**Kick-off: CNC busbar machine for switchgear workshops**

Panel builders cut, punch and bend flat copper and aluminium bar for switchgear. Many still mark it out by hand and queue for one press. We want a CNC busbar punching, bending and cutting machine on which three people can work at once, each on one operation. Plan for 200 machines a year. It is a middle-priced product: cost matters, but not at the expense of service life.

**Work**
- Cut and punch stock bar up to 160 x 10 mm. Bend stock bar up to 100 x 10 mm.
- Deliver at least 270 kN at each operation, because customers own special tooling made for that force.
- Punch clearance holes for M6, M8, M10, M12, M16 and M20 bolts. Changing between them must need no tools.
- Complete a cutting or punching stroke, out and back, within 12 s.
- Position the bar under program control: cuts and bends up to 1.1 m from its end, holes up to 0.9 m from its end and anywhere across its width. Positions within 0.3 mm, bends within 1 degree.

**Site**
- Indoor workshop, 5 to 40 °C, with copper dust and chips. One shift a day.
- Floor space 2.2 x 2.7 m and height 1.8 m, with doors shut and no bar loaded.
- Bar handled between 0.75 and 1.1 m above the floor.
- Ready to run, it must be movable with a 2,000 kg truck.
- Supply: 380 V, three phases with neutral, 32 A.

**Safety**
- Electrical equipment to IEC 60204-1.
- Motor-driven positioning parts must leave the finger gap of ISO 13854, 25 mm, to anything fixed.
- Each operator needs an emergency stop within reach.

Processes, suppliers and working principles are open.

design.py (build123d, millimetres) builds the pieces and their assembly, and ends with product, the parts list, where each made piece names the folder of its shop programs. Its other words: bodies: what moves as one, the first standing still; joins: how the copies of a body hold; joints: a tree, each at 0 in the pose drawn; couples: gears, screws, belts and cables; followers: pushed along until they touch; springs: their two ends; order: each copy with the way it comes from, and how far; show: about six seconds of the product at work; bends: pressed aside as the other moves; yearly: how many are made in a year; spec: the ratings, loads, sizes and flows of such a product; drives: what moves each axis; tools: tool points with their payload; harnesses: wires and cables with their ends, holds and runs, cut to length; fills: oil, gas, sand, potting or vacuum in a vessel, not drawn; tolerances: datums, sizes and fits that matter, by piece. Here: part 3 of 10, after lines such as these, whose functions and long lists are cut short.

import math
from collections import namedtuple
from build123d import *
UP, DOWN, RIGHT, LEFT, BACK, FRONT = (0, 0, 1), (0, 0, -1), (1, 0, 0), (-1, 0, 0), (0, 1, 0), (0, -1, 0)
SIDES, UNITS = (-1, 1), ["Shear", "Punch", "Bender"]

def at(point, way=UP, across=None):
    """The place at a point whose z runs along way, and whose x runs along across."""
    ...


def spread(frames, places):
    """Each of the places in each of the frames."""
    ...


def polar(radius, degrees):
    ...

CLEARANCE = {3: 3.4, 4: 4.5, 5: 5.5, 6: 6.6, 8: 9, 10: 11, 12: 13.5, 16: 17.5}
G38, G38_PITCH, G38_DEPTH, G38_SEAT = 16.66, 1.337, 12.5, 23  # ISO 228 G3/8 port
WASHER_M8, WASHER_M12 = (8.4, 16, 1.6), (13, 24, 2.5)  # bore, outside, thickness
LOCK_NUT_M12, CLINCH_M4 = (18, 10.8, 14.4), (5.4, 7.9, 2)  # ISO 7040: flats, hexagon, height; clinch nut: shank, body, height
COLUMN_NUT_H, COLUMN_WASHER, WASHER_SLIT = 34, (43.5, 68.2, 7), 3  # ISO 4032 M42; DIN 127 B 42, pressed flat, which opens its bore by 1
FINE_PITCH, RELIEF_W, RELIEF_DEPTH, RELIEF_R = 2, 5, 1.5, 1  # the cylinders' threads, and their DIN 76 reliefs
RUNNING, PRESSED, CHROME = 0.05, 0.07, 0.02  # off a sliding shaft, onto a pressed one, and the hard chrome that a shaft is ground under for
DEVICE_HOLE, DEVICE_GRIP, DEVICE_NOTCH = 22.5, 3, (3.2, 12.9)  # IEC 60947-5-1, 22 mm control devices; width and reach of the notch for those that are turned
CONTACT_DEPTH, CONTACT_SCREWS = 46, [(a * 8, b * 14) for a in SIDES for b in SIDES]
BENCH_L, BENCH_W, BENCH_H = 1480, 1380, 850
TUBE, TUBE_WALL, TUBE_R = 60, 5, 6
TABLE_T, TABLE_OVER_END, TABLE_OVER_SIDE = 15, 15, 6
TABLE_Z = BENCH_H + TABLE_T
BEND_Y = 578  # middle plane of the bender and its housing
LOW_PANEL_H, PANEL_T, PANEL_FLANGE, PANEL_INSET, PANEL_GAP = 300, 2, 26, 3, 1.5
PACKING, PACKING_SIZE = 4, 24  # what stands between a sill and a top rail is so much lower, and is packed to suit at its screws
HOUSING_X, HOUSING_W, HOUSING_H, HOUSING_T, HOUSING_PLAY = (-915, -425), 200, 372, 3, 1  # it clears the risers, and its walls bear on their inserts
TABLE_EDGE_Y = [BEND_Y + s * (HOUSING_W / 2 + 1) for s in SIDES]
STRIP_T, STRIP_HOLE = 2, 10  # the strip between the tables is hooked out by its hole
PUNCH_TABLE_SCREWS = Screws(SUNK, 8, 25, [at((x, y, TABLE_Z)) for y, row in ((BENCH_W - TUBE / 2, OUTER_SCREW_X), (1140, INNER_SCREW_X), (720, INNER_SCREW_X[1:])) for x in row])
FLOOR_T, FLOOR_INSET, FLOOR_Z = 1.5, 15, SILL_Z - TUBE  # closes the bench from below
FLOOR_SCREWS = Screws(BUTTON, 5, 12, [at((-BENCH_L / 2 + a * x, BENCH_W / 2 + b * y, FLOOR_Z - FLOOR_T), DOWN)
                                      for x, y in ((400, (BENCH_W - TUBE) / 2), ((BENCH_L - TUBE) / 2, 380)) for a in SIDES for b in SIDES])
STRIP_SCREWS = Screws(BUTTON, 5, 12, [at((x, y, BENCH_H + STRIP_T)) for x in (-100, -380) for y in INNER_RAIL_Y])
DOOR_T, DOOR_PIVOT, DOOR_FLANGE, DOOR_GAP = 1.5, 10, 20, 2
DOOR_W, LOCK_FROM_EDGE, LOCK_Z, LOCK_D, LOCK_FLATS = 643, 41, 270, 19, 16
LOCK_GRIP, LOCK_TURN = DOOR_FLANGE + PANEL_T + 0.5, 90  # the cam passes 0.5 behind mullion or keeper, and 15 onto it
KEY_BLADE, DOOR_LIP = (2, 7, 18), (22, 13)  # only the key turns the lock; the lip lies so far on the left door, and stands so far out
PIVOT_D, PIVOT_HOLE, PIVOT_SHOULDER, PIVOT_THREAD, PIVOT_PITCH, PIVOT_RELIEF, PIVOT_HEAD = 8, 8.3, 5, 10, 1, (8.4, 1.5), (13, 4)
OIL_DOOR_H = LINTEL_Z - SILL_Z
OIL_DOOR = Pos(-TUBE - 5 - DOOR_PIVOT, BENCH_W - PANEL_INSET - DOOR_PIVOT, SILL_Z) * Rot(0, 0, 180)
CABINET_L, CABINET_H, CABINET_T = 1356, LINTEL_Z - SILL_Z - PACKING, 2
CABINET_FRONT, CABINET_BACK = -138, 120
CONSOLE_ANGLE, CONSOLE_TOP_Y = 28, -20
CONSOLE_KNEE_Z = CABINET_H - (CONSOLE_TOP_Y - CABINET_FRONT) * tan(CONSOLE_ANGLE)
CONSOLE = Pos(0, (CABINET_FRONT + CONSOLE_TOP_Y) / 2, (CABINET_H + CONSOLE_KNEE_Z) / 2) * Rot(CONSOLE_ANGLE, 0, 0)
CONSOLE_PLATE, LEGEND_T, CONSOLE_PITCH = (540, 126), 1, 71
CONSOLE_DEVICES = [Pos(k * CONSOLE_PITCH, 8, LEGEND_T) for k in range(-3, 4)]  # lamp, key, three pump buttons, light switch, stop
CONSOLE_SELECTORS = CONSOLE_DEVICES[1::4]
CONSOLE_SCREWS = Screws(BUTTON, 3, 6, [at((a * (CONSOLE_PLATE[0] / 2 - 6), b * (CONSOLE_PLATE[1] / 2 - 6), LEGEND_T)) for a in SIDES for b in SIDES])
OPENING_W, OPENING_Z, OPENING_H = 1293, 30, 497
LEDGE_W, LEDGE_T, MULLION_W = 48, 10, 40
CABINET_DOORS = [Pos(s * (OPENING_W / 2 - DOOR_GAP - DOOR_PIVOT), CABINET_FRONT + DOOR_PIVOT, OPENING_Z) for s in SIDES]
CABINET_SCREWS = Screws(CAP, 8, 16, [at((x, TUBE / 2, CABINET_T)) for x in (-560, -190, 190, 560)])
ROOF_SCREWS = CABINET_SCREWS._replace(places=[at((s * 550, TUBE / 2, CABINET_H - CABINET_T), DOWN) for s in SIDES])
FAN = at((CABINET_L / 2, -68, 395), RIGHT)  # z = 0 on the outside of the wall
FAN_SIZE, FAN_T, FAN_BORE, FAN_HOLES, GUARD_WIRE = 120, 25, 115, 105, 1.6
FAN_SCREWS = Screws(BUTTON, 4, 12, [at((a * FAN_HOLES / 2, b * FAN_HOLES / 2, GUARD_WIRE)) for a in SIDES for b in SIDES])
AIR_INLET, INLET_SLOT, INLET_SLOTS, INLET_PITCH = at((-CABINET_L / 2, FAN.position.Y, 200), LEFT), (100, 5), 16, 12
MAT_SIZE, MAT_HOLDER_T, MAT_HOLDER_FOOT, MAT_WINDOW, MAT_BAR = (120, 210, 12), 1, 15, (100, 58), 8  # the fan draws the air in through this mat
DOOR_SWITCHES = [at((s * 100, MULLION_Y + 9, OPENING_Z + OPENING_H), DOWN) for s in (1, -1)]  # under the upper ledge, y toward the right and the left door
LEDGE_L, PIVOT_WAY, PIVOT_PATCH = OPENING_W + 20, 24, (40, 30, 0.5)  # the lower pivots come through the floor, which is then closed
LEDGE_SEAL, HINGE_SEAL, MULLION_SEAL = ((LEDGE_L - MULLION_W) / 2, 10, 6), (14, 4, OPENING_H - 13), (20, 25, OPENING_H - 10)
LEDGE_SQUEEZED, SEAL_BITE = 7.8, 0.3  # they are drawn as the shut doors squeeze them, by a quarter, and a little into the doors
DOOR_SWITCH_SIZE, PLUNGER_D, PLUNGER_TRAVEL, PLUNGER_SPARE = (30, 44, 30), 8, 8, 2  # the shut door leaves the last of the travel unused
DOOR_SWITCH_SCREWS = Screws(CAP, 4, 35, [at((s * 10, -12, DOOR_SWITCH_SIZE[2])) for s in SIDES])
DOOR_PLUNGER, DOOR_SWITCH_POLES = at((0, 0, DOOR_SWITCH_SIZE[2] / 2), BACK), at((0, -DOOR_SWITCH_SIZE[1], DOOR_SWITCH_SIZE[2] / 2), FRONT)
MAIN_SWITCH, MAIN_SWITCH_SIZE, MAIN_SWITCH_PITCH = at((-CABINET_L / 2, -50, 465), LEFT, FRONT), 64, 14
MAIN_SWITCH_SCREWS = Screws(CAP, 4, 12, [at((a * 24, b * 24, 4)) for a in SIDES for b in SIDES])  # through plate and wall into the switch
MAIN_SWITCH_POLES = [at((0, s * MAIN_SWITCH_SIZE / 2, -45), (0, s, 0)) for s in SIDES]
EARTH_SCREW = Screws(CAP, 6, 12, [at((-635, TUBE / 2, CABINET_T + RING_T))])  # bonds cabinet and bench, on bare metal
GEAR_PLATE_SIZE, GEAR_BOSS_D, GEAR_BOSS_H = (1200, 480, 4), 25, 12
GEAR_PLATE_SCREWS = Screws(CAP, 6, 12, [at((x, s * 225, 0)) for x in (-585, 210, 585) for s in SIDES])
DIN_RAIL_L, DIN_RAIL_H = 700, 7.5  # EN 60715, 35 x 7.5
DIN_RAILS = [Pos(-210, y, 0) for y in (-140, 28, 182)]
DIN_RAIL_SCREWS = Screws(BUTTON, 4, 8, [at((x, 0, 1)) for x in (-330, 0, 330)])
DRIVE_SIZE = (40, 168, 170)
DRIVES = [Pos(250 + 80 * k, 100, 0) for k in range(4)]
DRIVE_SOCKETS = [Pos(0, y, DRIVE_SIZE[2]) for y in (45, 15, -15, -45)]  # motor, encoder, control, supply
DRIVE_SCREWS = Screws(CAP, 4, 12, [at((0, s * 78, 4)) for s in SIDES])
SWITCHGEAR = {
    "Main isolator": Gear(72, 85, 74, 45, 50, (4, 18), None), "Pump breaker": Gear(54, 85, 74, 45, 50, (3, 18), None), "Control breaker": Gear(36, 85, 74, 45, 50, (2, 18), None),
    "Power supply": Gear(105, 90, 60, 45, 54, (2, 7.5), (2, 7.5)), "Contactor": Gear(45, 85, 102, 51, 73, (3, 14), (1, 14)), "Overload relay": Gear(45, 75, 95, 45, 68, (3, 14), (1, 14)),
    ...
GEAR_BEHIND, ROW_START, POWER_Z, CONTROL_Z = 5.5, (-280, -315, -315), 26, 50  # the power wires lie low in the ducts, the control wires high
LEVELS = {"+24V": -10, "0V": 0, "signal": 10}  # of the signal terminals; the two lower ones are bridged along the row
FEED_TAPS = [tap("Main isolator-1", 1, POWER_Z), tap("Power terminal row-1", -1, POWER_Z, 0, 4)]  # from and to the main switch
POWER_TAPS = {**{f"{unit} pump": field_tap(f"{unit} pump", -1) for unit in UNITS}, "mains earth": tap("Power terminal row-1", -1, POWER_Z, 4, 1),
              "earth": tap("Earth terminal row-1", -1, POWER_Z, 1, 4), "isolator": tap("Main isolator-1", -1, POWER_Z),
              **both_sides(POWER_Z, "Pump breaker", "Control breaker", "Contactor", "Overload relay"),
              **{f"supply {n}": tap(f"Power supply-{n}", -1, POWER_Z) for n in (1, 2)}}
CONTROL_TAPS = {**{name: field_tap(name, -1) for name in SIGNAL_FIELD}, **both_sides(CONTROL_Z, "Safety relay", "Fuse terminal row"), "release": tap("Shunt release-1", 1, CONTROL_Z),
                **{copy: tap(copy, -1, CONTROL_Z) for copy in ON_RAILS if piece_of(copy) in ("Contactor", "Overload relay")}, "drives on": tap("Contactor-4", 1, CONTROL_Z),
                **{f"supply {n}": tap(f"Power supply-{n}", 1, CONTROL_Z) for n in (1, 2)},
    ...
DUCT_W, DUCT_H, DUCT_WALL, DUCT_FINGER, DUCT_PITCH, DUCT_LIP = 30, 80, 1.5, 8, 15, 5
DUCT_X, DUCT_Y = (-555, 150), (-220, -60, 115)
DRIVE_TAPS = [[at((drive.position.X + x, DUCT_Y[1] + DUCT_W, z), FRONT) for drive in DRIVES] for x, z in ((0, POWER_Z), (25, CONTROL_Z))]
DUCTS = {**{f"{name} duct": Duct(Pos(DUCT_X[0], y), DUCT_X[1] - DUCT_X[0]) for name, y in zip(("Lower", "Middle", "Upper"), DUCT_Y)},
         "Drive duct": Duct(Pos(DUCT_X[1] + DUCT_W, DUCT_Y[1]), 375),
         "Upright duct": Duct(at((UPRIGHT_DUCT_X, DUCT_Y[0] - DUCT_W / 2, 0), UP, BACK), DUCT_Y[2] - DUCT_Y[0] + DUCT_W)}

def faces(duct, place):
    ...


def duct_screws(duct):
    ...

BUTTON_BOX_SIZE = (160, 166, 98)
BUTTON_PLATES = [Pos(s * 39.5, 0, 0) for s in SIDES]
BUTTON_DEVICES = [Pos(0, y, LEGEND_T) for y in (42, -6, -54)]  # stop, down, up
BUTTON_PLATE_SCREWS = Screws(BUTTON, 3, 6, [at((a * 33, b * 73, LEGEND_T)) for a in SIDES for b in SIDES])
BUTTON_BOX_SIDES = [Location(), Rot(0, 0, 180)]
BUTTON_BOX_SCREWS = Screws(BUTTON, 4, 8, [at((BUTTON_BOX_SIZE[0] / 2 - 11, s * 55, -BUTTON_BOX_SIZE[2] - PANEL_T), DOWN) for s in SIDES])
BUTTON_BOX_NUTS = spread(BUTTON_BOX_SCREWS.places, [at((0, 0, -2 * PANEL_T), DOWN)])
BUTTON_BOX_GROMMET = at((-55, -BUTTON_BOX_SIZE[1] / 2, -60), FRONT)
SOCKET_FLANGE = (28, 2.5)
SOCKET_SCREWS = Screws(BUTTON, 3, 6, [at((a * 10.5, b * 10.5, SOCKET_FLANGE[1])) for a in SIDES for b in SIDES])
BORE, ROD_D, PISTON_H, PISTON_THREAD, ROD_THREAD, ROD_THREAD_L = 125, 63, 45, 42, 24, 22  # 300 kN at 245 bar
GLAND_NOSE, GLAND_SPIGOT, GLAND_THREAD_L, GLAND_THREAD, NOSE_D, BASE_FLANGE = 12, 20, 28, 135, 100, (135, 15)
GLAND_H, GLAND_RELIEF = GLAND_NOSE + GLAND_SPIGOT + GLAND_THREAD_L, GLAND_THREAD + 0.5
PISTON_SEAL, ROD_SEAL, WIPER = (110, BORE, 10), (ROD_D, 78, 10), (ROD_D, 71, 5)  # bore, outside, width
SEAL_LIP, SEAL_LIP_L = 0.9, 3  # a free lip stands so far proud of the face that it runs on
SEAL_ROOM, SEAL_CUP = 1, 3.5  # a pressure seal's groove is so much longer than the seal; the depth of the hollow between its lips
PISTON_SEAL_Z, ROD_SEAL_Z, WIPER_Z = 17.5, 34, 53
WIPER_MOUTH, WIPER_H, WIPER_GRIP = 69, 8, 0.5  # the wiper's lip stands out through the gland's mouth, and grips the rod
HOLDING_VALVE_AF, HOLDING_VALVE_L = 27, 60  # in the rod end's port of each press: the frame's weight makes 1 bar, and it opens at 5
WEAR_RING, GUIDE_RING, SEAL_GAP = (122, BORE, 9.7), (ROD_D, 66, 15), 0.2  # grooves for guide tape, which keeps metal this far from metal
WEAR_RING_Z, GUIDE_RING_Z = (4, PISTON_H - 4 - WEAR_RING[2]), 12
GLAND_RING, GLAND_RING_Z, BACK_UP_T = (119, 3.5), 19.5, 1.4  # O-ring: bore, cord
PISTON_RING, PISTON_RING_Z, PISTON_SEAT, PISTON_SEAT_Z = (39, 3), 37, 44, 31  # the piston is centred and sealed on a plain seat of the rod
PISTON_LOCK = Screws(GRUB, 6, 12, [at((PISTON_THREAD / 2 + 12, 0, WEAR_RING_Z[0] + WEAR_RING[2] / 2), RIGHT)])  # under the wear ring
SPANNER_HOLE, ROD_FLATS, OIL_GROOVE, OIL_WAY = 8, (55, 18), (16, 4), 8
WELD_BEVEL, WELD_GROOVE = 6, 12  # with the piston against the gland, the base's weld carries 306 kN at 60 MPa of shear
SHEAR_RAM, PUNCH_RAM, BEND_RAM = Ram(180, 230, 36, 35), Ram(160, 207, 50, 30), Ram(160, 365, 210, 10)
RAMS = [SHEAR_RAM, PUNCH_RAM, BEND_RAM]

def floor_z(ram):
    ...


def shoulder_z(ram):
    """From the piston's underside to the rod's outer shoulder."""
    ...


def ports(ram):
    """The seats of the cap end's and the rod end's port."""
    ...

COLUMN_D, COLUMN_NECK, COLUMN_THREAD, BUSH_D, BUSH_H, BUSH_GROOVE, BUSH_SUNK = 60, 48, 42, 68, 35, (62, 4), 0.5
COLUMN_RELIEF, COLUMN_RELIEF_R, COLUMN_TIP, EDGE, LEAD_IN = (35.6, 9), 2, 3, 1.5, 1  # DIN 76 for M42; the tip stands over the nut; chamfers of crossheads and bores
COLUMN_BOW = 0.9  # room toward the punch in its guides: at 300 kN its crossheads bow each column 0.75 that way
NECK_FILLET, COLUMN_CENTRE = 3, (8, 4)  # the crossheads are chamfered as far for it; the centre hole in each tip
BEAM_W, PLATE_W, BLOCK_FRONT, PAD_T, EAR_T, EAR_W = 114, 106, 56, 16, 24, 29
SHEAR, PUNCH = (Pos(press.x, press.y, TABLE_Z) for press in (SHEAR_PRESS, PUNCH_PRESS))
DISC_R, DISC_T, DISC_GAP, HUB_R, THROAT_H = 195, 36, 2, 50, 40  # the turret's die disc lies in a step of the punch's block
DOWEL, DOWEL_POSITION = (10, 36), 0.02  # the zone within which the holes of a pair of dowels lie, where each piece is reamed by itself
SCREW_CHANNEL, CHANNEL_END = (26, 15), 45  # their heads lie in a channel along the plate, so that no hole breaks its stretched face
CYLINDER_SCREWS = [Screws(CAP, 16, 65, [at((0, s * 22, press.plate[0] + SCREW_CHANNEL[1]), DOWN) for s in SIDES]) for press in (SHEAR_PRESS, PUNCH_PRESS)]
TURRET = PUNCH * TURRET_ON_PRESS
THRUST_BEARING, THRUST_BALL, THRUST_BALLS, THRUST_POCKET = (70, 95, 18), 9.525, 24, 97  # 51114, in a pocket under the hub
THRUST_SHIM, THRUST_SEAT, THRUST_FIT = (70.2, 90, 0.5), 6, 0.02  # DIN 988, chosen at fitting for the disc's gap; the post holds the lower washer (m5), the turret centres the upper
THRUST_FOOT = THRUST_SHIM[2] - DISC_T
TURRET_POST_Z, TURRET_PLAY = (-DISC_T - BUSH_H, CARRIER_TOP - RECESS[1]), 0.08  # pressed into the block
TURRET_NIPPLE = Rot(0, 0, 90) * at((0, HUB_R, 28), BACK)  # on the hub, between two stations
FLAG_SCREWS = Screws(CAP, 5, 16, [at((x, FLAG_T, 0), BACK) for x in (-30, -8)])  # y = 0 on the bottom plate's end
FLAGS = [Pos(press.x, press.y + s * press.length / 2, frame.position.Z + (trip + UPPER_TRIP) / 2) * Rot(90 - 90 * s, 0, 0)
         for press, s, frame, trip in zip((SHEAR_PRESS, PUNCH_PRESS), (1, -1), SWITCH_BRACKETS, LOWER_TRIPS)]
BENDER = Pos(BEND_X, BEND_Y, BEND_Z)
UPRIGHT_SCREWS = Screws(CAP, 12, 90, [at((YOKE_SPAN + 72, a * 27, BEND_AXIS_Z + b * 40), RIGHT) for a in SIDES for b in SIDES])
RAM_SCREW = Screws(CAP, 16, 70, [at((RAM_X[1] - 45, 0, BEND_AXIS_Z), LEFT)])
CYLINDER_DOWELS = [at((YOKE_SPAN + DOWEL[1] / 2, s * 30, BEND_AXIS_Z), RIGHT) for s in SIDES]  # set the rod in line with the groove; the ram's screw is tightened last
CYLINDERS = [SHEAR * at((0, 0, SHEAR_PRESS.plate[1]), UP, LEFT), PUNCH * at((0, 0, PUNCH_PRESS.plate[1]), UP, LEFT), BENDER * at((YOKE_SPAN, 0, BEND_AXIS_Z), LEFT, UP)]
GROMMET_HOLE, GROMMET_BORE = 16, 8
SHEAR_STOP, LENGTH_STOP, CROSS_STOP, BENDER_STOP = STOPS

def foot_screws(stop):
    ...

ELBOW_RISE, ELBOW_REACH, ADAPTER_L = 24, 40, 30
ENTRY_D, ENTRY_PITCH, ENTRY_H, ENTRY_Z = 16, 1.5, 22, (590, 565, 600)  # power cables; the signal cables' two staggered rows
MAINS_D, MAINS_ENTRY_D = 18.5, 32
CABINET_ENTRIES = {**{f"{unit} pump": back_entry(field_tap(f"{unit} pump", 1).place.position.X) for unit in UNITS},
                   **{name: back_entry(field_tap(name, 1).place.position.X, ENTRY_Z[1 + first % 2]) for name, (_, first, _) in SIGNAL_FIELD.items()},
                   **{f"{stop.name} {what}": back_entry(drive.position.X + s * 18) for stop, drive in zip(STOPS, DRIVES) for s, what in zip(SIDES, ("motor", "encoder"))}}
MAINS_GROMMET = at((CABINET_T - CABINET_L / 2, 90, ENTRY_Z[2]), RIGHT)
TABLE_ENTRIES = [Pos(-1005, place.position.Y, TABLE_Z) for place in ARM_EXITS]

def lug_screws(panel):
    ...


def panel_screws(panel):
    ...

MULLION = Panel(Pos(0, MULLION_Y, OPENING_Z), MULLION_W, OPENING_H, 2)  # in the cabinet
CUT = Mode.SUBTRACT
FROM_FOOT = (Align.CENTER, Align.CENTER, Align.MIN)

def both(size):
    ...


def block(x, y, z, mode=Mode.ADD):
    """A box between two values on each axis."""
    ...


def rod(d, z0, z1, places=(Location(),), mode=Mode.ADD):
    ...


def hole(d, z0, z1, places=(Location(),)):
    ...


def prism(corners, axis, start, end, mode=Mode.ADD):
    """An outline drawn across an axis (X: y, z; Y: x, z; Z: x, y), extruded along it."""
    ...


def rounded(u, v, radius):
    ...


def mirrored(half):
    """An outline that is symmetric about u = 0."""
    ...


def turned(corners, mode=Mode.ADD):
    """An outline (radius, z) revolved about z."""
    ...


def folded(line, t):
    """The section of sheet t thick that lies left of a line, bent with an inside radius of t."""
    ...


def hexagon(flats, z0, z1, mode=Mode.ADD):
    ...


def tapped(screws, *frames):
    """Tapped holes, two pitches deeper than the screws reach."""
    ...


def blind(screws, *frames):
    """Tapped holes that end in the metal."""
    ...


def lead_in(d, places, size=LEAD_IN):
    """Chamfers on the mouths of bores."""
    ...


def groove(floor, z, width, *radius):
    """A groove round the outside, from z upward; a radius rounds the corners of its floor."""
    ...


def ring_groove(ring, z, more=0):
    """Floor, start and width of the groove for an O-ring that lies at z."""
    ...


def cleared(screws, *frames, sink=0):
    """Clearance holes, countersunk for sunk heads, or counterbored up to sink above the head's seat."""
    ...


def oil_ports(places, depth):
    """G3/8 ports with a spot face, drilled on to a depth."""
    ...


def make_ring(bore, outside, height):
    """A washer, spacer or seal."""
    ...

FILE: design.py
def make_punch_table():
    with BuildPart() as table:
        prism(rounded((-BENCH_L - TABLE_OVER_END, 0), (TABLE_EDGE_Y[1], BENCH_W + TABLE_OVER_SIDE), 4), "Z", -TABLE_T, 0)
        inward = Pos(0, 0, -TABLE_Z)
        hole(2 * (DISC_R + DISC_GAP), -TABLE_T, 0, [inward * TURRET])
        hole(ENTRY_D, -TABLE_T, 0, spread([inward], TABLE_ENTRIES))
        cleared(PUNCH_TABLE_SCREWS, inward)
        tapped(foot_screws(LENGTH_STOP)._replace(length=25), inward * LENGTH_STOP.place)
    return table.part


def make_middle_strip():
    with BuildPart() as strip:
        block((HOUSING_X[1] + 1, 0), both(HOUSING_W), (0, STRIP_T))
        hole(STRIP_HOLE, 0, STRIP_T, [Pos(HOUSING_X[1] / 2, 0)])
        cleared(STRIP_SCREWS, Pos(0, -BEND_Y, -BENCH_H))
    return strip.part


def make_floor_sheet():
    with BuildPart() as sheet:
        block(both(BENCH_L - 2 * FLOOR_INSET), both(BENCH_W - 2 * TUBE - 4), (-FLOOR_T, 0))
        block(both(BENCH_L - 2 * TUBE - 4), both(BENCH_W - 2 * FLOOR_INSET), (-FLOOR_T, 0))
        cleared(FLOOR_SCREWS, Pos(BENCH_L / 2, -BENCH_W / 2, -FLOOR_Z))
    return sheet.part


def make_panel(size):
    """Sheet with a flange at top and foot."""
    foot, top = (0, size.height) if size.rows else (PANEL_GAP, size.height - PANEL_GAP)
    with BuildPart() as panel:
        prism(folded([(PANEL_FLANGE, top), (0, top), (0, foot), (PANEL_FLANGE, foot)], PANEL_T), "X", *both(size.width))
        cleared(panel_screws(size) if size.rows else lug_screws(size))
        for d, places in ((20.2, size.sockets), (ENTRY_D + 0.2, size.entries), (MAINS_ENTRY_D + 0.2, size.mains)):
            if places:
                hole(d, 1, -PANEL_T - 1, spread([size.place.inverse()], places))
        for socket in size.sockets:
            tapped(SOCKET_SCREWS, size.place.inverse() * socket)
        if size.window:
            hole(40, -1 - BUTTON_BOX_SIZE[2] - PANEL_T, 0, [size.place.inverse() * size.window])  # the buttons' wires
            cleared(BUTTON_BOX_SCREWS, *spread([size.place.inverse() * size.window], BUTTON_BOX_SIDES))
        if size.buttons:
            hole(DEVICE_HOLE, 0, -DEVICE_GRIP, spread([size.place.inverse() * size.buttons], BUTTON_DEVICES))
            tapped(BUTTON_PLATE_SCREWS, size.place.inverse() * size.buttons)
        if size.vents:
            with BuildSketch(Plane.XZ):
                with Locations((0, 0.7 * size.height)), GridLocations(120, 20, 4, 8):
                    SlotOverall(100, 6)  # cooling air for the motors
            extrude(amount=-PANEL_T, mode=CUT)
    return panel.part


# ================================================================ doors
def lock_place(side):
    return at((side * (DOOR_W - DOOR_PIVOT - LOCK_FROM_EDGE), -DOOR_PIVOT, LOCK_Z), FRONT)


def lock_section(play=0):
    """Two flats keep the barrel from turning in its door."""
    with BuildSketch() as section:
        Circle((LOCK_D + play) / 2)
        Rectangle(LOCK_FLATS + play, 2 * LOCK_D, mode=Mode.INTERSECT)
    return section.sketch


def make_door(height, side, lock=True):
    """side: the way along x from the pivot to the free edge."""
    foot, top, depth = WASHER_M8[2], height - DOOR_GAP, DOOR_FLANGE - DOOR_PIVOT
    with BuildPart() as door:
        prism(folded([(depth, top), (-DOOR_PIVOT, top), (-DOOR_PIVOT, foot), (depth, foot)], DOOR_T), "X", *sorted((-side * DOOR_PIVOT, side * (DOOR_W - DOOR_PIVOT))))
        prism([(-side * DOOR_PIVOT, depth - 6), (side * (6 - DOOR_PIVOT), depth), (-side * DOOR_PIVOT, depth)], "Z", 0, height, CUT)  # the heel swings past the seal
        hole(PIVOT_HOLE, 0, height)
        if lock:
            extrude(lock_place(side) * lock_section(0.2), amount=-DOOR_T, mode=CUT)
    return door.part


def make_door_lip():
    with BuildPart() as lip:  # the locked door holds the other by it
        edge = DOOR_W - DOOR_PIVOT
        block((edge - DOOR_LIP[0], edge + DOOR_LIP[1]), (DOOR_T - DOOR_PIVOT, 2 * DOOR_T - DOOR_PIVOT), (5, OPENING_H - 12))
    return lip.part


def make_strip(length, width, height):
    with BuildPart() as strip:
        block(both(length), both(width), (0, height))
    return strip.part


def make_mullion_seal():
    """As the left door's lip and the right door squeeze it."""
    (w, _, length), left = MULLION_SEAL, -1
    step, door = DOOR_GAP + DOOR_W + DOOR_LIP[1] - OPENING_W / 2, DOOR_T - DOOR_FLANGE - SEAL_BITE
    with BuildPart() as seal:
        prism([(left, 0), (left, door + DOOR_T), (step, door + DOOR_T), (step + 1, door), (left + w, door), (left + w, 0)], "Z", 0, length)
    return seal.part


def make_door_keeper():
    with BuildPart() as keeper:
        post = (OIL_DOOR.inverse() * Pos(TUBE / 2 - BENCH_L / 2, 0, 0)).position.X
        block((post - 20, post), (DOOR_FLANGE - DOOR_PIVOT, DOOR_FLANGE - DOOR_PIVOT + PANEL_T), (0.5, OIL_DOOR_H - PACKING))
    return keeper.part


def make_pivot_screw():
    with BuildPart() as screw:
        rod(6, -9, 0)
        rod(PIVOT_D, 0, PIVOT_SHOULDER)
        rod(13, PIVOT_SHOULDER, PIVOT_SHOULDER + 5.5)
        hexagon(4, PIVOT_SHOULDER + 2, PIVOT_SHOULDER + 5.5, CUT)
    return screw.part


def make_door_pivot():
    tip, r, thread = -LEDGE_T - PIVOT_SHOULDER, PIVOT_D / 2, PIVOT_THREAD / 2
    with BuildPart() as pivot:  # screwed through the ledge, its plain end is the door's pin
        turned([(0, tip), (r - 0.5, tip), (r, tip + 0.5), (r, -LEDGE_T), (thread, thread - r - LEDGE_T), (thread, 0), (0, 0)])
        groove(PIVOT_RELIEF[0], 0, -PIVOT_RELIEF[1])
        hexagon(PIVOT_HEAD[0], 0, PIVOT_HEAD[1])
    return pivot.part


def make_lock_body():
    with BuildPart() as body:
        prism(rounded(both(30), (-60, 25), 4), "Z", 0, 4)
        prism(rounded(both(18), (-54, -22), 3), "Z", 2.5, 4, CUT)
        extrude(lock_section(), amount=0.1 - LOCK_GRIP)
        hole(10.1, -LOCK_GRIP, 4)
    return body.part


def key_blade(mode=Mode.ADD):
    block(both(KEY_BLADE[0]), both(KEY_BLADE[1]), (8 - KEY_BLADE[2], 12), mode)


def make_lock_knob():
    """The lock's cylinder."""
    with BuildPart() as knob:
        rod(10, -LOCK_GRIP, 4)
        block(both(7), both(7), (-LOCK_GRIP - 4, 0))
        turned([(0, 4), (11, 4), (8, 8), (0, 8)])
        key_blade(CUT)
    return knob.part


def make_lock_key():
    with BuildPart() as key:
        key_blade()
        prism(rounded(both(22), (11, 31), 7), "X", *both(KEY_BLADE[0]))
        hole(4, *both(KEY_BLADE[0]), [at((0, 0, 26), RIGHT)])
    return key.part


def make_lock_cam():
    with BuildPart() as cam:
        face = -LOCK_GRIP
        prism(rounded(both(18), (3 - LOCK_FROM_EDGE, 10), 5), "Z", face - 3, face)  # unlocked; a quarter turn locks it
        block(both(7), both(7), (face - 3, face), CUT)
    return cam.part


# ================================================================ cabinet
CABINET_LINE = [(CABINET_BACK, CABINET_H), (CONSOLE_TOP_Y, CABINET_H), (CABINET_FRONT, CONSOLE_KNEE_Z), (CABINET_FRONT, 0)]


def device_notches(places):
    (w, reach), depth = DEVICE_NOTCH, 2 * DEVICE_GRIP
    with Locations(*spread(places, [Pos(0, reach / 2, -depth / 2)])):
        Box(w, reach, depth, mode=CUT)


def make_cabinet_front():
    with BuildPart() as front:
        prism(folded(CABINET_LINE, CABINET_T), "X", *both(CABINET_L - 2 * CABINET_T))
        block(both(OPENING_W), (CABINET_FRONT, CABINET_FRONT + CABINET_T), (OPENING_Z, OPENING_Z + OPENING_H), CUT)
        hole(DEVICE_HOLE, 0, -5, spread([CONSOLE], CONSOLE_DEVICES))
        device_notches(spread([CONSOLE], CONSOLE_SELECTORS))
        tapped(CONSOLE_SCREWS, CONSOLE)
        cleared(ROOF_SCREWS)
    return front.part


def make_cabinet_back():
    with BuildPart() as back:
        prism(folded([(CABINET_FRONT + CABINET_T, 0), (CABINET_BACK, 0), (CABINET_BACK, CABINET_H - CABINET_T)], CABINET_T), "X", *both(CABINET_L - 2 * CABINET_T))
        cleared(CABINET_SCREWS)
        cleared(EARTH_SCREW)
        hole(ENTRY_D + 0.2, 0, -CABINET_T, CABINET_ENTRIES.values())
        hole(PIVOT_WAY, -OPENING_Z, 0, CABINET_DOORS)
    return back.part


def make_cabinet_end(side):
    with BuildPart() as end:
        top, shoulder, knee, foot = CABINET_LINE
        r = 2 * CABINET_T
        prism([top, (*shoulder, r), (*knee, r), foot, (CABINET_BACK, 0, r)], "X", *sorted((side * CABINET_L / 2, side * (CABINET_L / 2 - CABINET_T))))
        if side > 0:
            hole(FAN_BORE - 3, 0, -CABINET_T, [FAN])
            cleared(FAN_SCREWS, FAN)
        else:
            hole(MAINS_ENTRY_D, 0, -CABINET_T, [MAINS_GROMMET])
            hole(DEVICE_HOLE, 0, -CABINET_T, [MAIN_SWITCH])
            cleared(MAIN_SWITCH_SCREWS, MAIN_SWITCH)
            with BuildSketch(Plane(AIR_INLET)), GridLocations(1, INLET_PITCH, 1, INLET_SLOTS):
                SlotOverall(*INLET_SLOT)
            extrude(amount=-CABINET_T, mode=CUT)
    return end.part


def make_mat_holder():
    """A hat section on the inside of the wall; the mat slides in from the back."""
    (w, h, t), wall = MAT_SIZE, -CABINET_T
    with BuildPart() as holder:
        prism(folded(mirrored([(h / 2 + MAT_HOLDER_FOOT, wall), (h / 2, wall), (h / 2, wall - t)]), MAT_HOLDER_T), "X", *both(w))
        with BuildSketch(Plane.XY.offset(wall - t)), GridLocations(1, MAT_WINDOW[1] + MAT_BAR, 1, 3):
            RectangleRounded(*MAT_WINDOW, 5)
        extrude(amount=-MAT_HOLDER_T, mode=CUT)
    return holder.part


def make_filter_mat():
    w, h, t = MAT_SIZE
    with BuildPart() as mat:
        prism(rounded(both(h), (-CABINET_T - t, -CABINET_T), MAT_HOLDER_T), "X", *both(w))
    return mat.part


def make_door_switch():
    w, length, h = DOOR_SWITCH_SIZE
    with BuildPart() as switch:
        prism(rounded(both(w), (-length, 0), 2), "Z", 0, h)
        hole(PLUNGER_D + 0.1, 0, -length / 2 - PLUNGER_SPARE, [DOOR_PLUNGER])
        with Locations(DOOR_SWITCH_POLES), GridLocations(w / 3, 1, 2, 1):
            Box(5, 5, 20, mode=CUT)  # wire entries
        cleared(DOOR_SWITCH_SCREWS)
    return switch.part


def make_door_switch_plunger():
    tail, tip = -DOOR_SWITCH_SIZE[1] / 2, DOOR_SWITCHES[0].position.Y - CABINET_FRONT - DOOR_T
    with BuildPart() as plunger:
        turned([(0, tail), (PLUNGER_D / 2, tail), (PLUNGER_D / 2, tip, 2), (0, tip)])
    return plunger.part


def make_main_switch():
    size = MAIN_SWITCH_SIZE
    with BuildPart() as switch:
        rod(44, -18, -CABINET_T)
        prism(rounded(both(size), both(size), 3), "Z", -11, -CABINET_T)
        tapped(MAIN_SWITCH_SCREWS)
        prism(rounded(both(size), both(size), 3), "Z", -size, -18)
        hole(22, -15, 0)
        with Locations(*MAIN_SWITCH_POLES), GridLocations(MAIN_SWITCH_PITCH, 1, 4, 1):
            Box(7, 7, 20, mode=CUT)  # wire entries
        with Locations((0, 0, -size)), GridLocations(MAIN_SWITCH_PITCH, size - 12, 4, 2):
            Cylinder(3.5, 12, mode=CUT)  # terminal screws
    return switch.part


def make_main_switch_plate():
    with BuildPart() as plate:
        prism(rounded(both(MAIN_SWITCH_SIZE), both(MAIN_SWITCH_SIZE), 5), "Z", 0, 8)
        rod(22, -14, 0)
        cleared(MAIN_SWITCH_SCREWS, sink=4)
    return plate.part


def make_main_switch_knob():
    with BuildPart() as knob:
        turned([(0, 8), (28, 8), (28, 18, 2), (0, 18)])
        prism(rounded(both(12), both(54), 4), "Z", 18, 34)
        hole(8, -6, 6, [at((0, s * 16, 26), RIGHT) for s in SIDES])  # for padlocks
    return knob.part


def make_door_ledge():
    with BuildPart() as ledge:  # carries the pivots, the mullion and the door switches
        block(both(LEDGE_L), (CABINET_FRONT + CABINET_T, CABINET_FRONT + CABINET_T + LEDGE_W), (-LEDGE_T, 0))
        inward = Pos(0, 0, -OPENING_Z)
        hole(PIVOT_THREAD, -LEDGE_T, 0, spread([inward], CABINET_DOORS))
        tapped(panel_screws(MULLION)._replace(length=PANEL_T + LEDGE_T), inward * MULLION.place)
        tapped(DOOR_SWITCH_SCREWS._replace(length=DOOR_SWITCH_SIZE[2] + LEDGE_T), *spread([inward * Pos(0, 0, -OPENING_H - LEDGE_T)], DOOR_SWITCHES))
    return ledge.part


def make_legend_plate(size, devices, screws, selectors=()):
    with BuildPart() as plate:
        prism(rounded(both(size[0]), both(size[1]), 2), "Z", 0, LEGEND_T)
        if devices:
            hole(DEVICE_HOLE, 0, -LEGEND_T, devices)
        if selectors:
            device_notches(selectors)
        cleared(screws)
    return plate.part


def make_button_box():
    w, h, depth = BUTTON_BOX_SIZE
    with BuildPart() as box:
        prism(folded([(h / 2, -depth), (h / 2, 0), (-h / 2, 0), (-h / 2, -depth)], PANEL_T), "X", *both(w))
        hole(DEVICE_HOLE, 0, -5, spread(BUTTON_PLATES, BUTTON_DEVICES))
        tapped(BUTTON_PLATE_SCREWS, *BUTTON_PLATES)
        hole(GROMMET_HOLE, 1, -PANEL_T - 1, [BUTTON_BOX_GROMMET])
    return box.part


def make_button_box_side():
    w, h, depth = BUTTON_BOX_SIZE
    with BuildPart() as side:
        prism(folded([(w / 2 - 18, -depth), (w / 2, -depth), (w / 2, 0)], PANEL_T), "Y", *both(h))
        prism(mirrored([(h / 2 - PANEL_T, -depth), (h / 2 - PANEL_T, -PANEL_T, PANEL_T)]), "X", 0, w, Mode.INTERSECT)
        hole(CLINCH_M4[0], 0, -PANEL_T, BUTTON_BOX_NUTS)
    return side.part


def make_device_collar(lug=False):
    with BuildPart() as collar:
        turned([(0, -14), (11, -14), (11, 0), (14.5, 0), (14.5, 7), (13, 9), (0, 9)])
        if lug:
            block(both(DEVICE_NOTCH[0] - 0.2), (0, DEVICE_NOTCH[1] - 0.3), (0.3 - DEVICE_GRIP, 0))
    return collar.part

def make_contact_block():
    with BuildPart() as contacts:
        block(both(30), both(40), (-CONTACT_DEPTH, -DEVICE_GRIP))
        hole(22, -15, 0)
        hole(6, -CONTACT_DEPTH, 4 - CONTACT_DEPTH, [Pos(*spot) for spot in CONTACT_SCREWS])  # terminal screws
    return contacts.part


def make_button_cap():
    with BuildPart() as cap:
        turned([(0, 9), (11.5, 9), (11.5, 14, 1.5), (0, 14)])
    return cap.part


def make_lamp_lens():
    with BuildPart() as lens:
        turned([(0, 9), (13, 9), (13, 19, 6), (0, 19)])
    return lens.part


def make_stop_mushroom():
    with BuildPart() as head:
        turned([(0, 9), (11, 9), (11, 18), (20, 20), (20, 31, 4), (0, 33)])
    return head.part


def make_selector_knob():
    with BuildPart() as knob:
        rod(25, 9, 15)
        prism(rounded(both(8), both(30), 3), "Z", 15, 28)
    return knob.part


def make_switch_key():
    with BuildPart() as key:
        rod(24, 9, 16)
        prism(mirrored([(4, 16), (4, 22), (11, 25, 3), (11, 42, 6)]), "X", -1, 1)
    return key.part


def make_pedal_socket():
    with BuildPart() as socket:
        prism(rounded(both(SOCKET_FLANGE[0]), both(SOCKET_FLANGE[0]), 3), "Z", 0, SOCKET_FLANGE[1])
        cleared(SOCKET_SCREWS)
        rod(20, -12, 15)
        hole(17, 4, 15)
        rod(2, 4, 12, [Pos(*polar(5.5, 45 + 90 * k)) for k in range(4)])
    return socket.part


def make_fan_frame():
    with BuildPart() as frame:
        front, back = -CABINET_T, -CABINET_T - FAN_T
        for z in (front - 4, back):
            prism(rounded(both(FAN_SIZE), both(FAN_SIZE), 6), "Z", z, z + 4)
        rod(FAN_SIZE - 1, back, front)
        hole(FAN_BORE, back, front)
        block(both(FAN_BORE + 2), both(5), (front - 3, front))
        block(both(5), both(FAN_BORE + 2), (front - 3, front))
        rod(50, front - 3, front)
        rod(10, back + 5, front)
        hole(4.5, 0, back - GUARD_WIRE, FAN_SCREWS.places)
    return frame.part


def make_fan_rotor():
    with BuildPart() as rotor:
        front, back = -CABINET_T - 3.1, -CABINET_T - FAN_T + 1
        rod(50, back, front)
        with Locations(*[Rot(0, 0, 72 * k) * Pos(38, 0, (front + back) / 2 - 0.5) * Rot(28, 0, 0) for k in range(5)]):
            Box(34, 32, 1.2)
        hole(10.1, back + 3.9, front)
    return rotor.part


def make_fan_guard():
    with BuildPart() as guard:
        with BuildSketch():
            for r in range(56, 10, -8):
                Circle(r + GUARD_WIRE / 2)
                Circle(r - GUARD_WIRE / 2, mode=CUT)
            for angle in (45, -45):
                Rectangle(FAN_HOLES * math.sqrt(2), 2 * GUARD_WIRE, rotation=angle)
            Circle(9)
            with GridLocations(FAN_HOLES, FAN_HOLES, 2, 2):
                Circle(4.5)
        extrude(amount=GUARD_WIRE)
        cleared(FAN_SCREWS)
    return guard.part


def make_gear_plate():
    with BuildPart() as plate:
        prism(rounded(both(GEAR_PLATE_SIZE[0]), both(GEAR_PLATE_SIZE[1]), 5), "Z", -GEAR_PLATE_SIZE[2], 0)
        cleared(GEAR_PLATE_SCREWS)
        tapped(DIN_RAIL_SCREWS, *DIN_RAILS)
        tapped(DRIVE_SCREWS, *DRIVES)
        for duct in DUCTS.values():
            tapped(duct_screws(duct), duct.place)
    return plate.part


def make_gear_plate_boss():
    return make_ring(GEAR_PLATE_SCREWS.d, GEAR_BOSS_D, GEAR_BOSS_H)


def make_tie_mount():
    with BuildPart() as mount:
        block(both(25), both(25), (0, 2))
        block(both(10), both(8), (0, 6))
        block(both(6), both(8), (2, 4.5), CUT)
    return mount.part


def make_din_rail():
    with BuildPart() as rail:
        prism(mirrored([(13.5, 0), (13.5, DIN_RAIL_H - 1), (17.5, DIN_RAIL_H - 1), (17.5, DIN_RAIL_H), (12.5, DIN_RAIL_H), (12.5, 1)]), "X", *both(DIN_RAIL_L))
        cleared(DIN_RAIL_SCREWS)
    return rail.part


def make_switchgear(name):
    """A case whose lips take the rail's flanges; its back lies on z = 0."""
    gear, back = SWITCHGEAR[name], DIN_RAIL_H - GEAR_BEHIND
    tiers = [(gear.power, POWER_Z), *[(gear.control, CONTROL_Z + z) for z in (LEVELS.values() if name == "Signal terminal row" else [0])]]
    with BuildPart() as case:
        block(both(gear.w), both(gear.h), (0, gear.shoulder))
        block(both(gear.w), both(gear.nose), (0, gear.depth))
        block(both(gear.w), both(35.2), (GEAR_BEHIND - 1.2, GEAR_BEHIND), CUT)
        block(both(gear.w), both(32), (0, GEAR_BEHIND), CUT)
        for (ways, pitch), z in (tier for tier in tiers if tier[0]):
            with Locations((0, 0, z - back)), GridLocations(pitch, gear.h, ways, 2):
                Box(min(0.7 * pitch, 7), 16, min(0.7 * pitch, 7), mode=CUT)  # wire entries
        if row := gear.power or gear.control:
            with Locations((0, 0, gear.shoulder)), GridLocations(row[1], gear.h - 12, row[0], 2):
                Box(min(0.7 * row[1], 7), min(0.7 * row[1], 7), 4, mode=CUT)  # windows for the screwdriver
        if name.endswith(("isolator", "breaker")):
            prism([(-4, gear.depth), (8, gear.depth), (11, gear.depth + 7), (6, gear.depth + 9)], "X", *both(gear.w - 8))  # toggle
    return case.part


def make_duct(name):
    """Fingers are broken out where wires leave, and the upright's wall is cut away where the other ducts meet it."""
    duct, half = DUCTS[name], DUCT_W / 2
    stubs = [tap.place for tap in (*FEED_TAPS, *POWER_TAPS.values(), *CONTROL_TAPS.values())] + sum(DRIVE_TAPS, [])
    stubs = [(duct.place.inverse() * place).position for place in stubs if faces(duct, place) and name != "Upright duct"]
    fingers = [(x, s * (half - DUCT_WALL / 2)) for x in range(DUCT_PITCH, duct.length - DUCT_FINGER, DUCT_PITCH) for s in SIDES
               if not any(s * spot.Y > 0 and abs(spot.X - x) < DUCT_FINGER / 2 + (2.5 if (name, s, spot.Z) == ("Upper duct", 1, CONTROL_Z) else 9) for spot in stubs)]
    with BuildPart() as part:
        prism(mirrored([(half, 0), (half, 10), (half - DUCT_WALL, 10), (half - DUCT_WALL, DUCT_WALL)]), "X", 0, duct.length)
        with Locations(*fingers):
            Box(DUCT_FINGER, DUCT_WALL, DUCT_H - DUCT_WALL, align=FROM_FOOT)
        if name == "Upright duct":
            for y, s in [*[(y, 1) for y in DUCT_Y], (DUCT_Y[1], -1)]:
                block((y - DUCT_Y[0] - DUCT_FINGER, y - DUCT_Y[0] + DUCT_W + DUCT_FINGER), (0, s * half), (DUCT_WALL, DUCT_H), CUT)
        cleared(duct_screws(duct))
    return part.part


def make_duct_cover(name):
    half, under = DUCT_W / 2, DUCT_H - DUCT_WALL
    with BuildPart() as cover:
        prism(mirrored([(half - 2 * DUCT_WALL, under), (half - 2 * DUCT_WALL, under - DUCT_LIP), (half - DUCT_WALL, under - DUCT_LIP), (half - DUCT_WALL, under), (half, under), (half, DUCT_H)]),
              "X", 0, DUCTS[name].length)
    return cover.part


def make_servo_drive():
    w, h, depth = DRIVE_SIZE
    with BuildPart() as drive:
        block(both(w), both(h), (0, 4))
        block(both(w), both(h - 24), (4, depth))
        with Locations(*DRIVE_SOCKETS):
            Box(32, 16, 1, mode=CUT)
        cleared(DRIVE_SCREWS)
    return drive.part


# ================================================================ cylinders
def make_barrel(ram):
    step, r, seat, thread = ram.length - GLAND_THREAD_L, ram.outside / 2, BASE_FLANGE[0] / 2, GLAND_THREAD / 2
    with BuildPart() as barrel:  # 103 MPa of hoop stress at 250 bar in the thinnest wall
        turned([(BORE / 2, BASE_FLANGE[1] + 1), (BORE / 2 + 1, BASE_FLANGE[1]), (seat, BASE_FLANGE[1]), (seat, WELD_GROOVE), (seat + WELD_BEVEL, 0),
                (r - 2, 0), (r, 2), (r, ram.length - 2), (r - 2, ram.length), (thread, ram.length), (thread, step),
                (BORE / 2 + 2, step), (BORE / 2, step - 6)])  # the seals' lead-in
        hole(GLAND_RELIEF, step, step + RELIEF_W)
        oil_ports(ports(ram), r - BORE / 2 + 2)
    return barrel.part


def make_cylinder_base(k):
    """A plug, welded into the barrel in a groove of its foot."""
    top, r, flange = floor_z(RAMS[k]), (BORE - RUNNING) / 2, BASE_FLANGE[0] / 2 - 0.15
    neck, station = top - GLAND_NOSE, CYLINDERS[k].inverse() * (SHEAR, PUNCH, BENDER)[k]
    with BuildPart() as base:
        turned([(0, 0), (flange - WELD_BEVEL, 0), (flange, WELD_GROOVE), (flange, BASE_FLANGE[1] - 1), (flange - 1, BASE_FLANGE[1]), (r, BASE_FLANGE[1]),
                (r, neck - 2), (r - 1, neck), (NOSE_D / 2, neck, 1), (NOSE_D / 2, top - 1), (NOSE_D / 2 - 1, top), (0, top)])
        block(both(BORE), both(OIL_GROOVE[0]), (top - OIL_GROOVE[1], top), CUT)  # lets the oil under the piston
        blind([*CYLINDER_SCREWS, UPRIGHT_SCREWS][k], station)
        if RAMS[k] is BEND_RAM:
            hole(DOWEL[0], 0, -DOWEL[1] - 2, spread([station], CYLINDER_DOWELS))
    return base.part


def piston_grooves():
    return [(PISTON_SEAL[0], PISTON_SEAL_Z - SEAL_ROOM / 2, PISTON_SEAL[2] + SEAL_ROOM), *[(WEAR_RING[0], z, WEAR_RING[2]) for z in WEAR_RING_Z]]


def make_piston():
    r, thread, seat = BORE / 2 - SEAL_GAP, PISTON_THREAD / 2, PISTON_SEAT / 2
    with BuildPart() as piston:
        turned([(thread, 0), (r - 1, 0), (r, 1), (r, PISTON_H - 1), (r - 1, PISTON_H), (seat + 1, PISTON_H), (seat, PISTON_H - 3),
                (seat, PISTON_SEAT_Z - 2), (thread, PISTON_SEAT_Z - 2)])
        for sizes in piston_grooves():
            groove(*sizes)
        hole(SPANNER_HOLE, 0, SPANNER_HOLE, [Pos(0, s * 38) for s in SIDES])
        hole(PISTON_LOCK.d, 0, -PISTON_LOCK.length - 1, PISTON_LOCK.places)
        hole(CLEARANCE[PISTON_LOCK.d], 0, r, PISTON_LOCK.places)
    return piston.part


def make_piston_rod(ram, stud=True):
    """z = 0 at the piston's underside. A press's rod screws into its block; the bender's takes the ram's screw."""
    shoulder, r, thread, seat = shoulder_z(ram), (ROD_D - RUNNING) / 2 - CHROME, PISTON_THREAD / 2, (PISTON_SEAT - RUNNING) / 2
    with BuildPart() as part:
        turned([(0, 1), (thread - 2, 1), (thread, 3), (thread, PISTON_SEAT_Z), (seat - 0.5, PISTON_SEAT_Z), (seat, PISTON_SEAT_Z + 1), (seat, PISTON_H, 0.8),
                (r - 0.5, PISTON_H), (r, PISTON_H + 0.5), (r, shoulder - 4), (r - 1.5, shoulder), (0, shoulder)])
        groove(PISTON_THREAD - 2 * RELIEF_DEPTH, PISTON_SEAT_Z - RELIEF_W, RELIEF_W, RELIEF_R)
        groove(*ring_groove(PISTON_RING, PISTON_RING_Z))
        if stud:
            tip = shoulder + ROD_THREAD_L
            turned([(0, shoulder), (ROD_THREAD / 2, shoulder), (ROD_THREAD / 2, tip - 2), (ROD_THREAD / 2 - 2, tip), (0, tip)])
            groove(ROD_THREAD - 2 * RELIEF_DEPTH, shoulder, RELIEF_W, RELIEF_R)
            for s in SIDES:
                block(both(ROD_D), (s * ROD_FLATS[0] / 2, s * ROD_D), (shoulder - ROD_FLATS[1], shoulder), CUT)  # spanner flats
        else:
            blind(RAM_SCREW, Pos(0, 0, -floor_z(ram)) * CYLINDERS[2].inverse() * BENDER)
    return part.part


def gland_grooves():
    """In its bore, from the oil outward: guide ring, rod seal, wiper."""
    return [(outside, z - room, width + room) for (_, outside, width), z, room in ((GUIDE_RING, GUIDE_RING_Z, 0), (ROD_SEAL, ROD_SEAL_Z, SEAL_ROOM), (WIPER, WIPER_Z, 0))]


def make_gland():
    r, neck, bore, mouth, thread = (BORE - RUNNING) / 2, GLAND_NOSE + GLAND_SPIGOT, ROD_D / 2 + SEAL_GAP, WIPER_MOUTH / 2, GLAND_THREAD / 2
    with BuildPart() as gland:
        turned([(bore, 1), (bore + 1, 0), (NOSE_D / 2 - 1, 0), (NOSE_D / 2, 1), (NOSE_D / 2, GLAND_NOSE, 1), (r - 1, GLAND_NOSE), (r, GLAND_NOSE + 2), (r, neck),
                (thread - 1.2, neck), (thread, neck + 1.2), (thread, GLAND_H - 1.2), (thread - 1.2, GLAND_H), (mouth, GLAND_H), (mouth, WIPER_Z), (bore, WIPER_Z)])
        for outside, z, width in gland_grooves():
            hole(outside, z, z + width)
        groove(*ring_groove(GLAND_RING, GLAND_RING_Z, BACK_UP_T))
        hole(SPANNER_HOLE, GLAND_H - SPANNER_HOLE, GLAND_H, [Pos(0, s * 52) for s in SIDES])
    return gland.part


def make_wear_ring():
    return make_ring(WEAR_RING[0], BORE - RUNNING, WEAR_RING[2] - 0.2)


def make_guide_ring():
    return make_ring(*GUIDE_RING[:2], GUIDE_RING[2] - 0.2)


def make_back_up_ring():
    return make_ring(GLAND_RING[0], BORE, BACK_UP_T)


def make_piston_seal():
    """A lip toward each side."""
    floor, r, width = PISTON_SEAL[0] / 2, PISTON_SEAL[1] / 2, PISTON_SEAL[2]
    with BuildPart() as seal:
        side = [(floor, 0), (floor + 2, 0), ((floor + r) / 2, SEAL_CUP), (r - 2, 0), (r + SEAL_LIP, 0), (r + SEAL_LIP, 1), (r, SEAL_LIP_L)]
        turned(side + [(radius, width - z) for radius, z in reversed(side)])
    return seal.part


def make_rod_seal():
    """A U-cup, open toward the oil at z = 0."""
    r, floor, width = ROD_SEAL[0] / 2, ROD_SEAL[1] / 2, ROD_SEAL[2]
    with BuildPart() as seal:
        turned([(r - SEAL_LIP, 0), (r + 2, 0), (r + 3, SEAL_CUP), (floor - 3, SEAL_CUP), (floor - 2, 0), (floor, 0), (floor, width), (r, width), (r, SEAL_LIP_L), (r - SEAL_LIP, 1)])
    return seal.part


def make_rod_wiper():
    r, floor, width = WIPER[0] / 2, WIPER[1] / 2, WIPER[2]
    with BuildPart() as wiper:
        turned([(r + 1, 0), (floor, 0), (floor, width), (WIPER_MOUTH / 2, width), (r + WIPER_GRIP, WIPER_H), (r - WIPER_GRIP, WIPER_H), (r + 1, width / 2)])
    return wiper.part


def make_hose_adapter():
    """A socket passes over the hose's nut onto the body's hexagon."""
    with BuildPart() as adapter:
        rod(G38, -11, 0)
        rod(21.8, 0, 2)
        hexagon(22, 2, 11)
        rod(16, 11, ADAPTER_L)
        hexagon(19, 14, 26)
        hole(8, -11, ADAPTER_L)
    return adapter.part


def make_holding_valve():
    with BuildPart() as valve:  # its poppets and springs are inside
        rod(G38, -11, 0)
        rod(21.8, 0, 2)
        hexagon(HOLDING_VALVE_AF, 2, HOLDING_VALVE_L)
        hole(G38, HOLDING_VALVE_L - G38_DEPTH, HOLDING_VALVE_L)
        hole(OIL_WAY, -11, HOLDING_VALVE_L)
    return valve.part


def make_hose_elbow():
    with BuildPart() as elbow:
        outlet = [at((0, 0, ELBOW_RISE), RIGHT)]
        rod(G38, -11, 0)
        hexagon(19, 0, 9)
        rod(16, 9, ELBOW_RISE)
        block(both(19), both(19), (ELBOW_RISE - 9.5, ELBOW_RISE + 9.5))
        rod(18, 0, ELBOW_REACH, outlet)
        hole(8, -11, ELBOW_RISE + 5)
        hole(7.5, 0, ELBOW_REACH, outlet)
    return elbow.part


# ================================================================ presses
def columns(press):
    return [Pos(0, s * press.span / 2) for s in SIDES]


def column_ends(press):
    """For the foot and the head: the way outward, the shoulder, the end of the neck, and the tip."""
    return [(way, inner, outer - way * (COLUMN_RELIEF[1] + 2), outer + way * (COLUMN_WASHER[2] + COLUMN_NUT_H + COLUMN_TIP)) for way, (inner, outer) in zip(SIDES, (press.plate[::-1], press.beam))]


def make_column(press):
    r, neck, thread = (COLUMN_D - RUNNING) / 2 - CHROME, (COLUMN_NECK - RUNNING) / 2, COLUMN_THREAD / 2
    foot, head = ([(r, shoulder - 2 * way), (r - 0.5, shoulder), (neck, shoulder, NECK_FILLET), (neck, end - way), (neck - 0.5, end), (thread, end), (thread, tip - 3 * way), (thread - 3, tip), (0, tip)]
                  for way, shoulder, end, tip in column_ends(press))
    with BuildPart() as column:  # 150 kN pull: 151 MPa in the reliefs; 83 in the necks, and up to 190 of bending from the crossheads
        turned(foot[::-1] + head)
        for way, _, end, tip in column_ends(press):
            groove(COLUMN_RELIEF[0], end, way * COLUMN_RELIEF[1], COLUMN_RELIEF_R)
            hole(COLUMN_CENTRE[0], tip, tip - way * COLUMN_CENTRE[1])
    return column.part


def make_guide_bush():
    r, bore = (BUSH_D + PRESSED) / 2, COLUMN_D / 2
    with BuildPart() as bush:  # its bore is sized with a mandrel once it is pressed in
        turned([(bore, 0.5), (bore + 0.5, 0), (r - 0.5, 0), (r, 1.5), (r, BUSH_H - 1.5), (r - 0.5, BUSH_H), (bore + 0.5, BUSH_H), (bore, BUSH_H - 0.5)])
        hole(BUSH_GROOVE[0], *[BUSH_H / 2 + z for z in both(BUSH_GROOVE[1])])  # holds grease
    return bush.part


def make_punch_guide_bush():
    """Its bore is drawn out toward +y. At rest each column lies on the outer side, so that the pair locates the frame."""
    with BuildPart() as bush:
        add(make_guide_bush())
        with BuildSketch(), Locations((0, COLUMN_BOW / 2)):
            SlotCenterToCenter(COLUMN_BOW, COLUMN_D, rotation=90)
        extrude(amount=BUSH_H, mode=CUT)
    return bush.part


def make_turret_post():
    """The turret turns on it, and the near column passes through without touching."""
    (foot, top), bore, seat, collar, journal = TURRET_POST_Z, COLUMN_D / 2 + COLUMN_BOW, (THRUST_BEARING[0] + PRESSED) / 2, (THRUST_BEARING[0] + THRUST_FIT) / 2, (BUSH_D - TURRET_PLAY) / 2
    with BuildPart() as post:
        turned([(bore, foot), (seat - 0.5, foot), (seat, foot + 1.5), (seat, -DISC_T - 1), (collar, -DISC_T - 0.5), (collar, THRUST_FOOT + THRUST_SEAT - 1), (journal, THRUST_FOOT + THRUST_SEAT + 1),
                (journal, top - 2), (journal - 0.5, top), (bore, top)])
        groove(BUSH_D - 2, TURRET_NIPPLE.position.Z - BUSH_GROOVE[1] / 2, BUSH_GROOVE[1])  # leads the grease round
    return post.part


def column_bores(d, press, spans):
    for column, (foot, top) in zip(columns(press), spans):
        hole(d, foot, top, [column])
        lead_in(d, [column * Pos(0, 0, top), column * at((0, 0, foot), DOWN)])


def crosshead(press, width, z, shoulder):
    """shoulder: on the face that the columns bear on."""
    with BuildPart() as bar:  # 300 kN between the columns stretches its outer face to 450 MPa at most; the steel yields at 650
        block(both(width), both(press.length), z)
        chamfer(bar.edges().filter_by(Axis.Z), EDGE)
        chamfer(bar.edges().filter_by(Plane.XY), EDGE)
        column_bores(COLUMN_NECK, press, [z, z])
        lead_in(COLUMN_NECK, spread(columns(press), [shoulder]), NECK_FILLET)
    return bar.part


def screw_channel(press):
    return rounded(both(SCREW_CHANNEL[0]), both(press.span - 2 * CHANNEL_END), 12)


def make_bottom_plate(press, k):
    with BuildPart() as plate:
        add(crosshead(press, PLATE_W, press.plate, Pos(0, 0, press.plate[1])))
        prism(screw_channel(press), "Z", press.plate[0], press.plate[0] + SCREW_CHANNEL[1], CUT)
        cleared(CYLINDER_SCREWS[k])
        blind(FLAG_SCREWS, (SHEAR, PUNCH)[k].inverse() * FLAGS[k])
    return plate.part
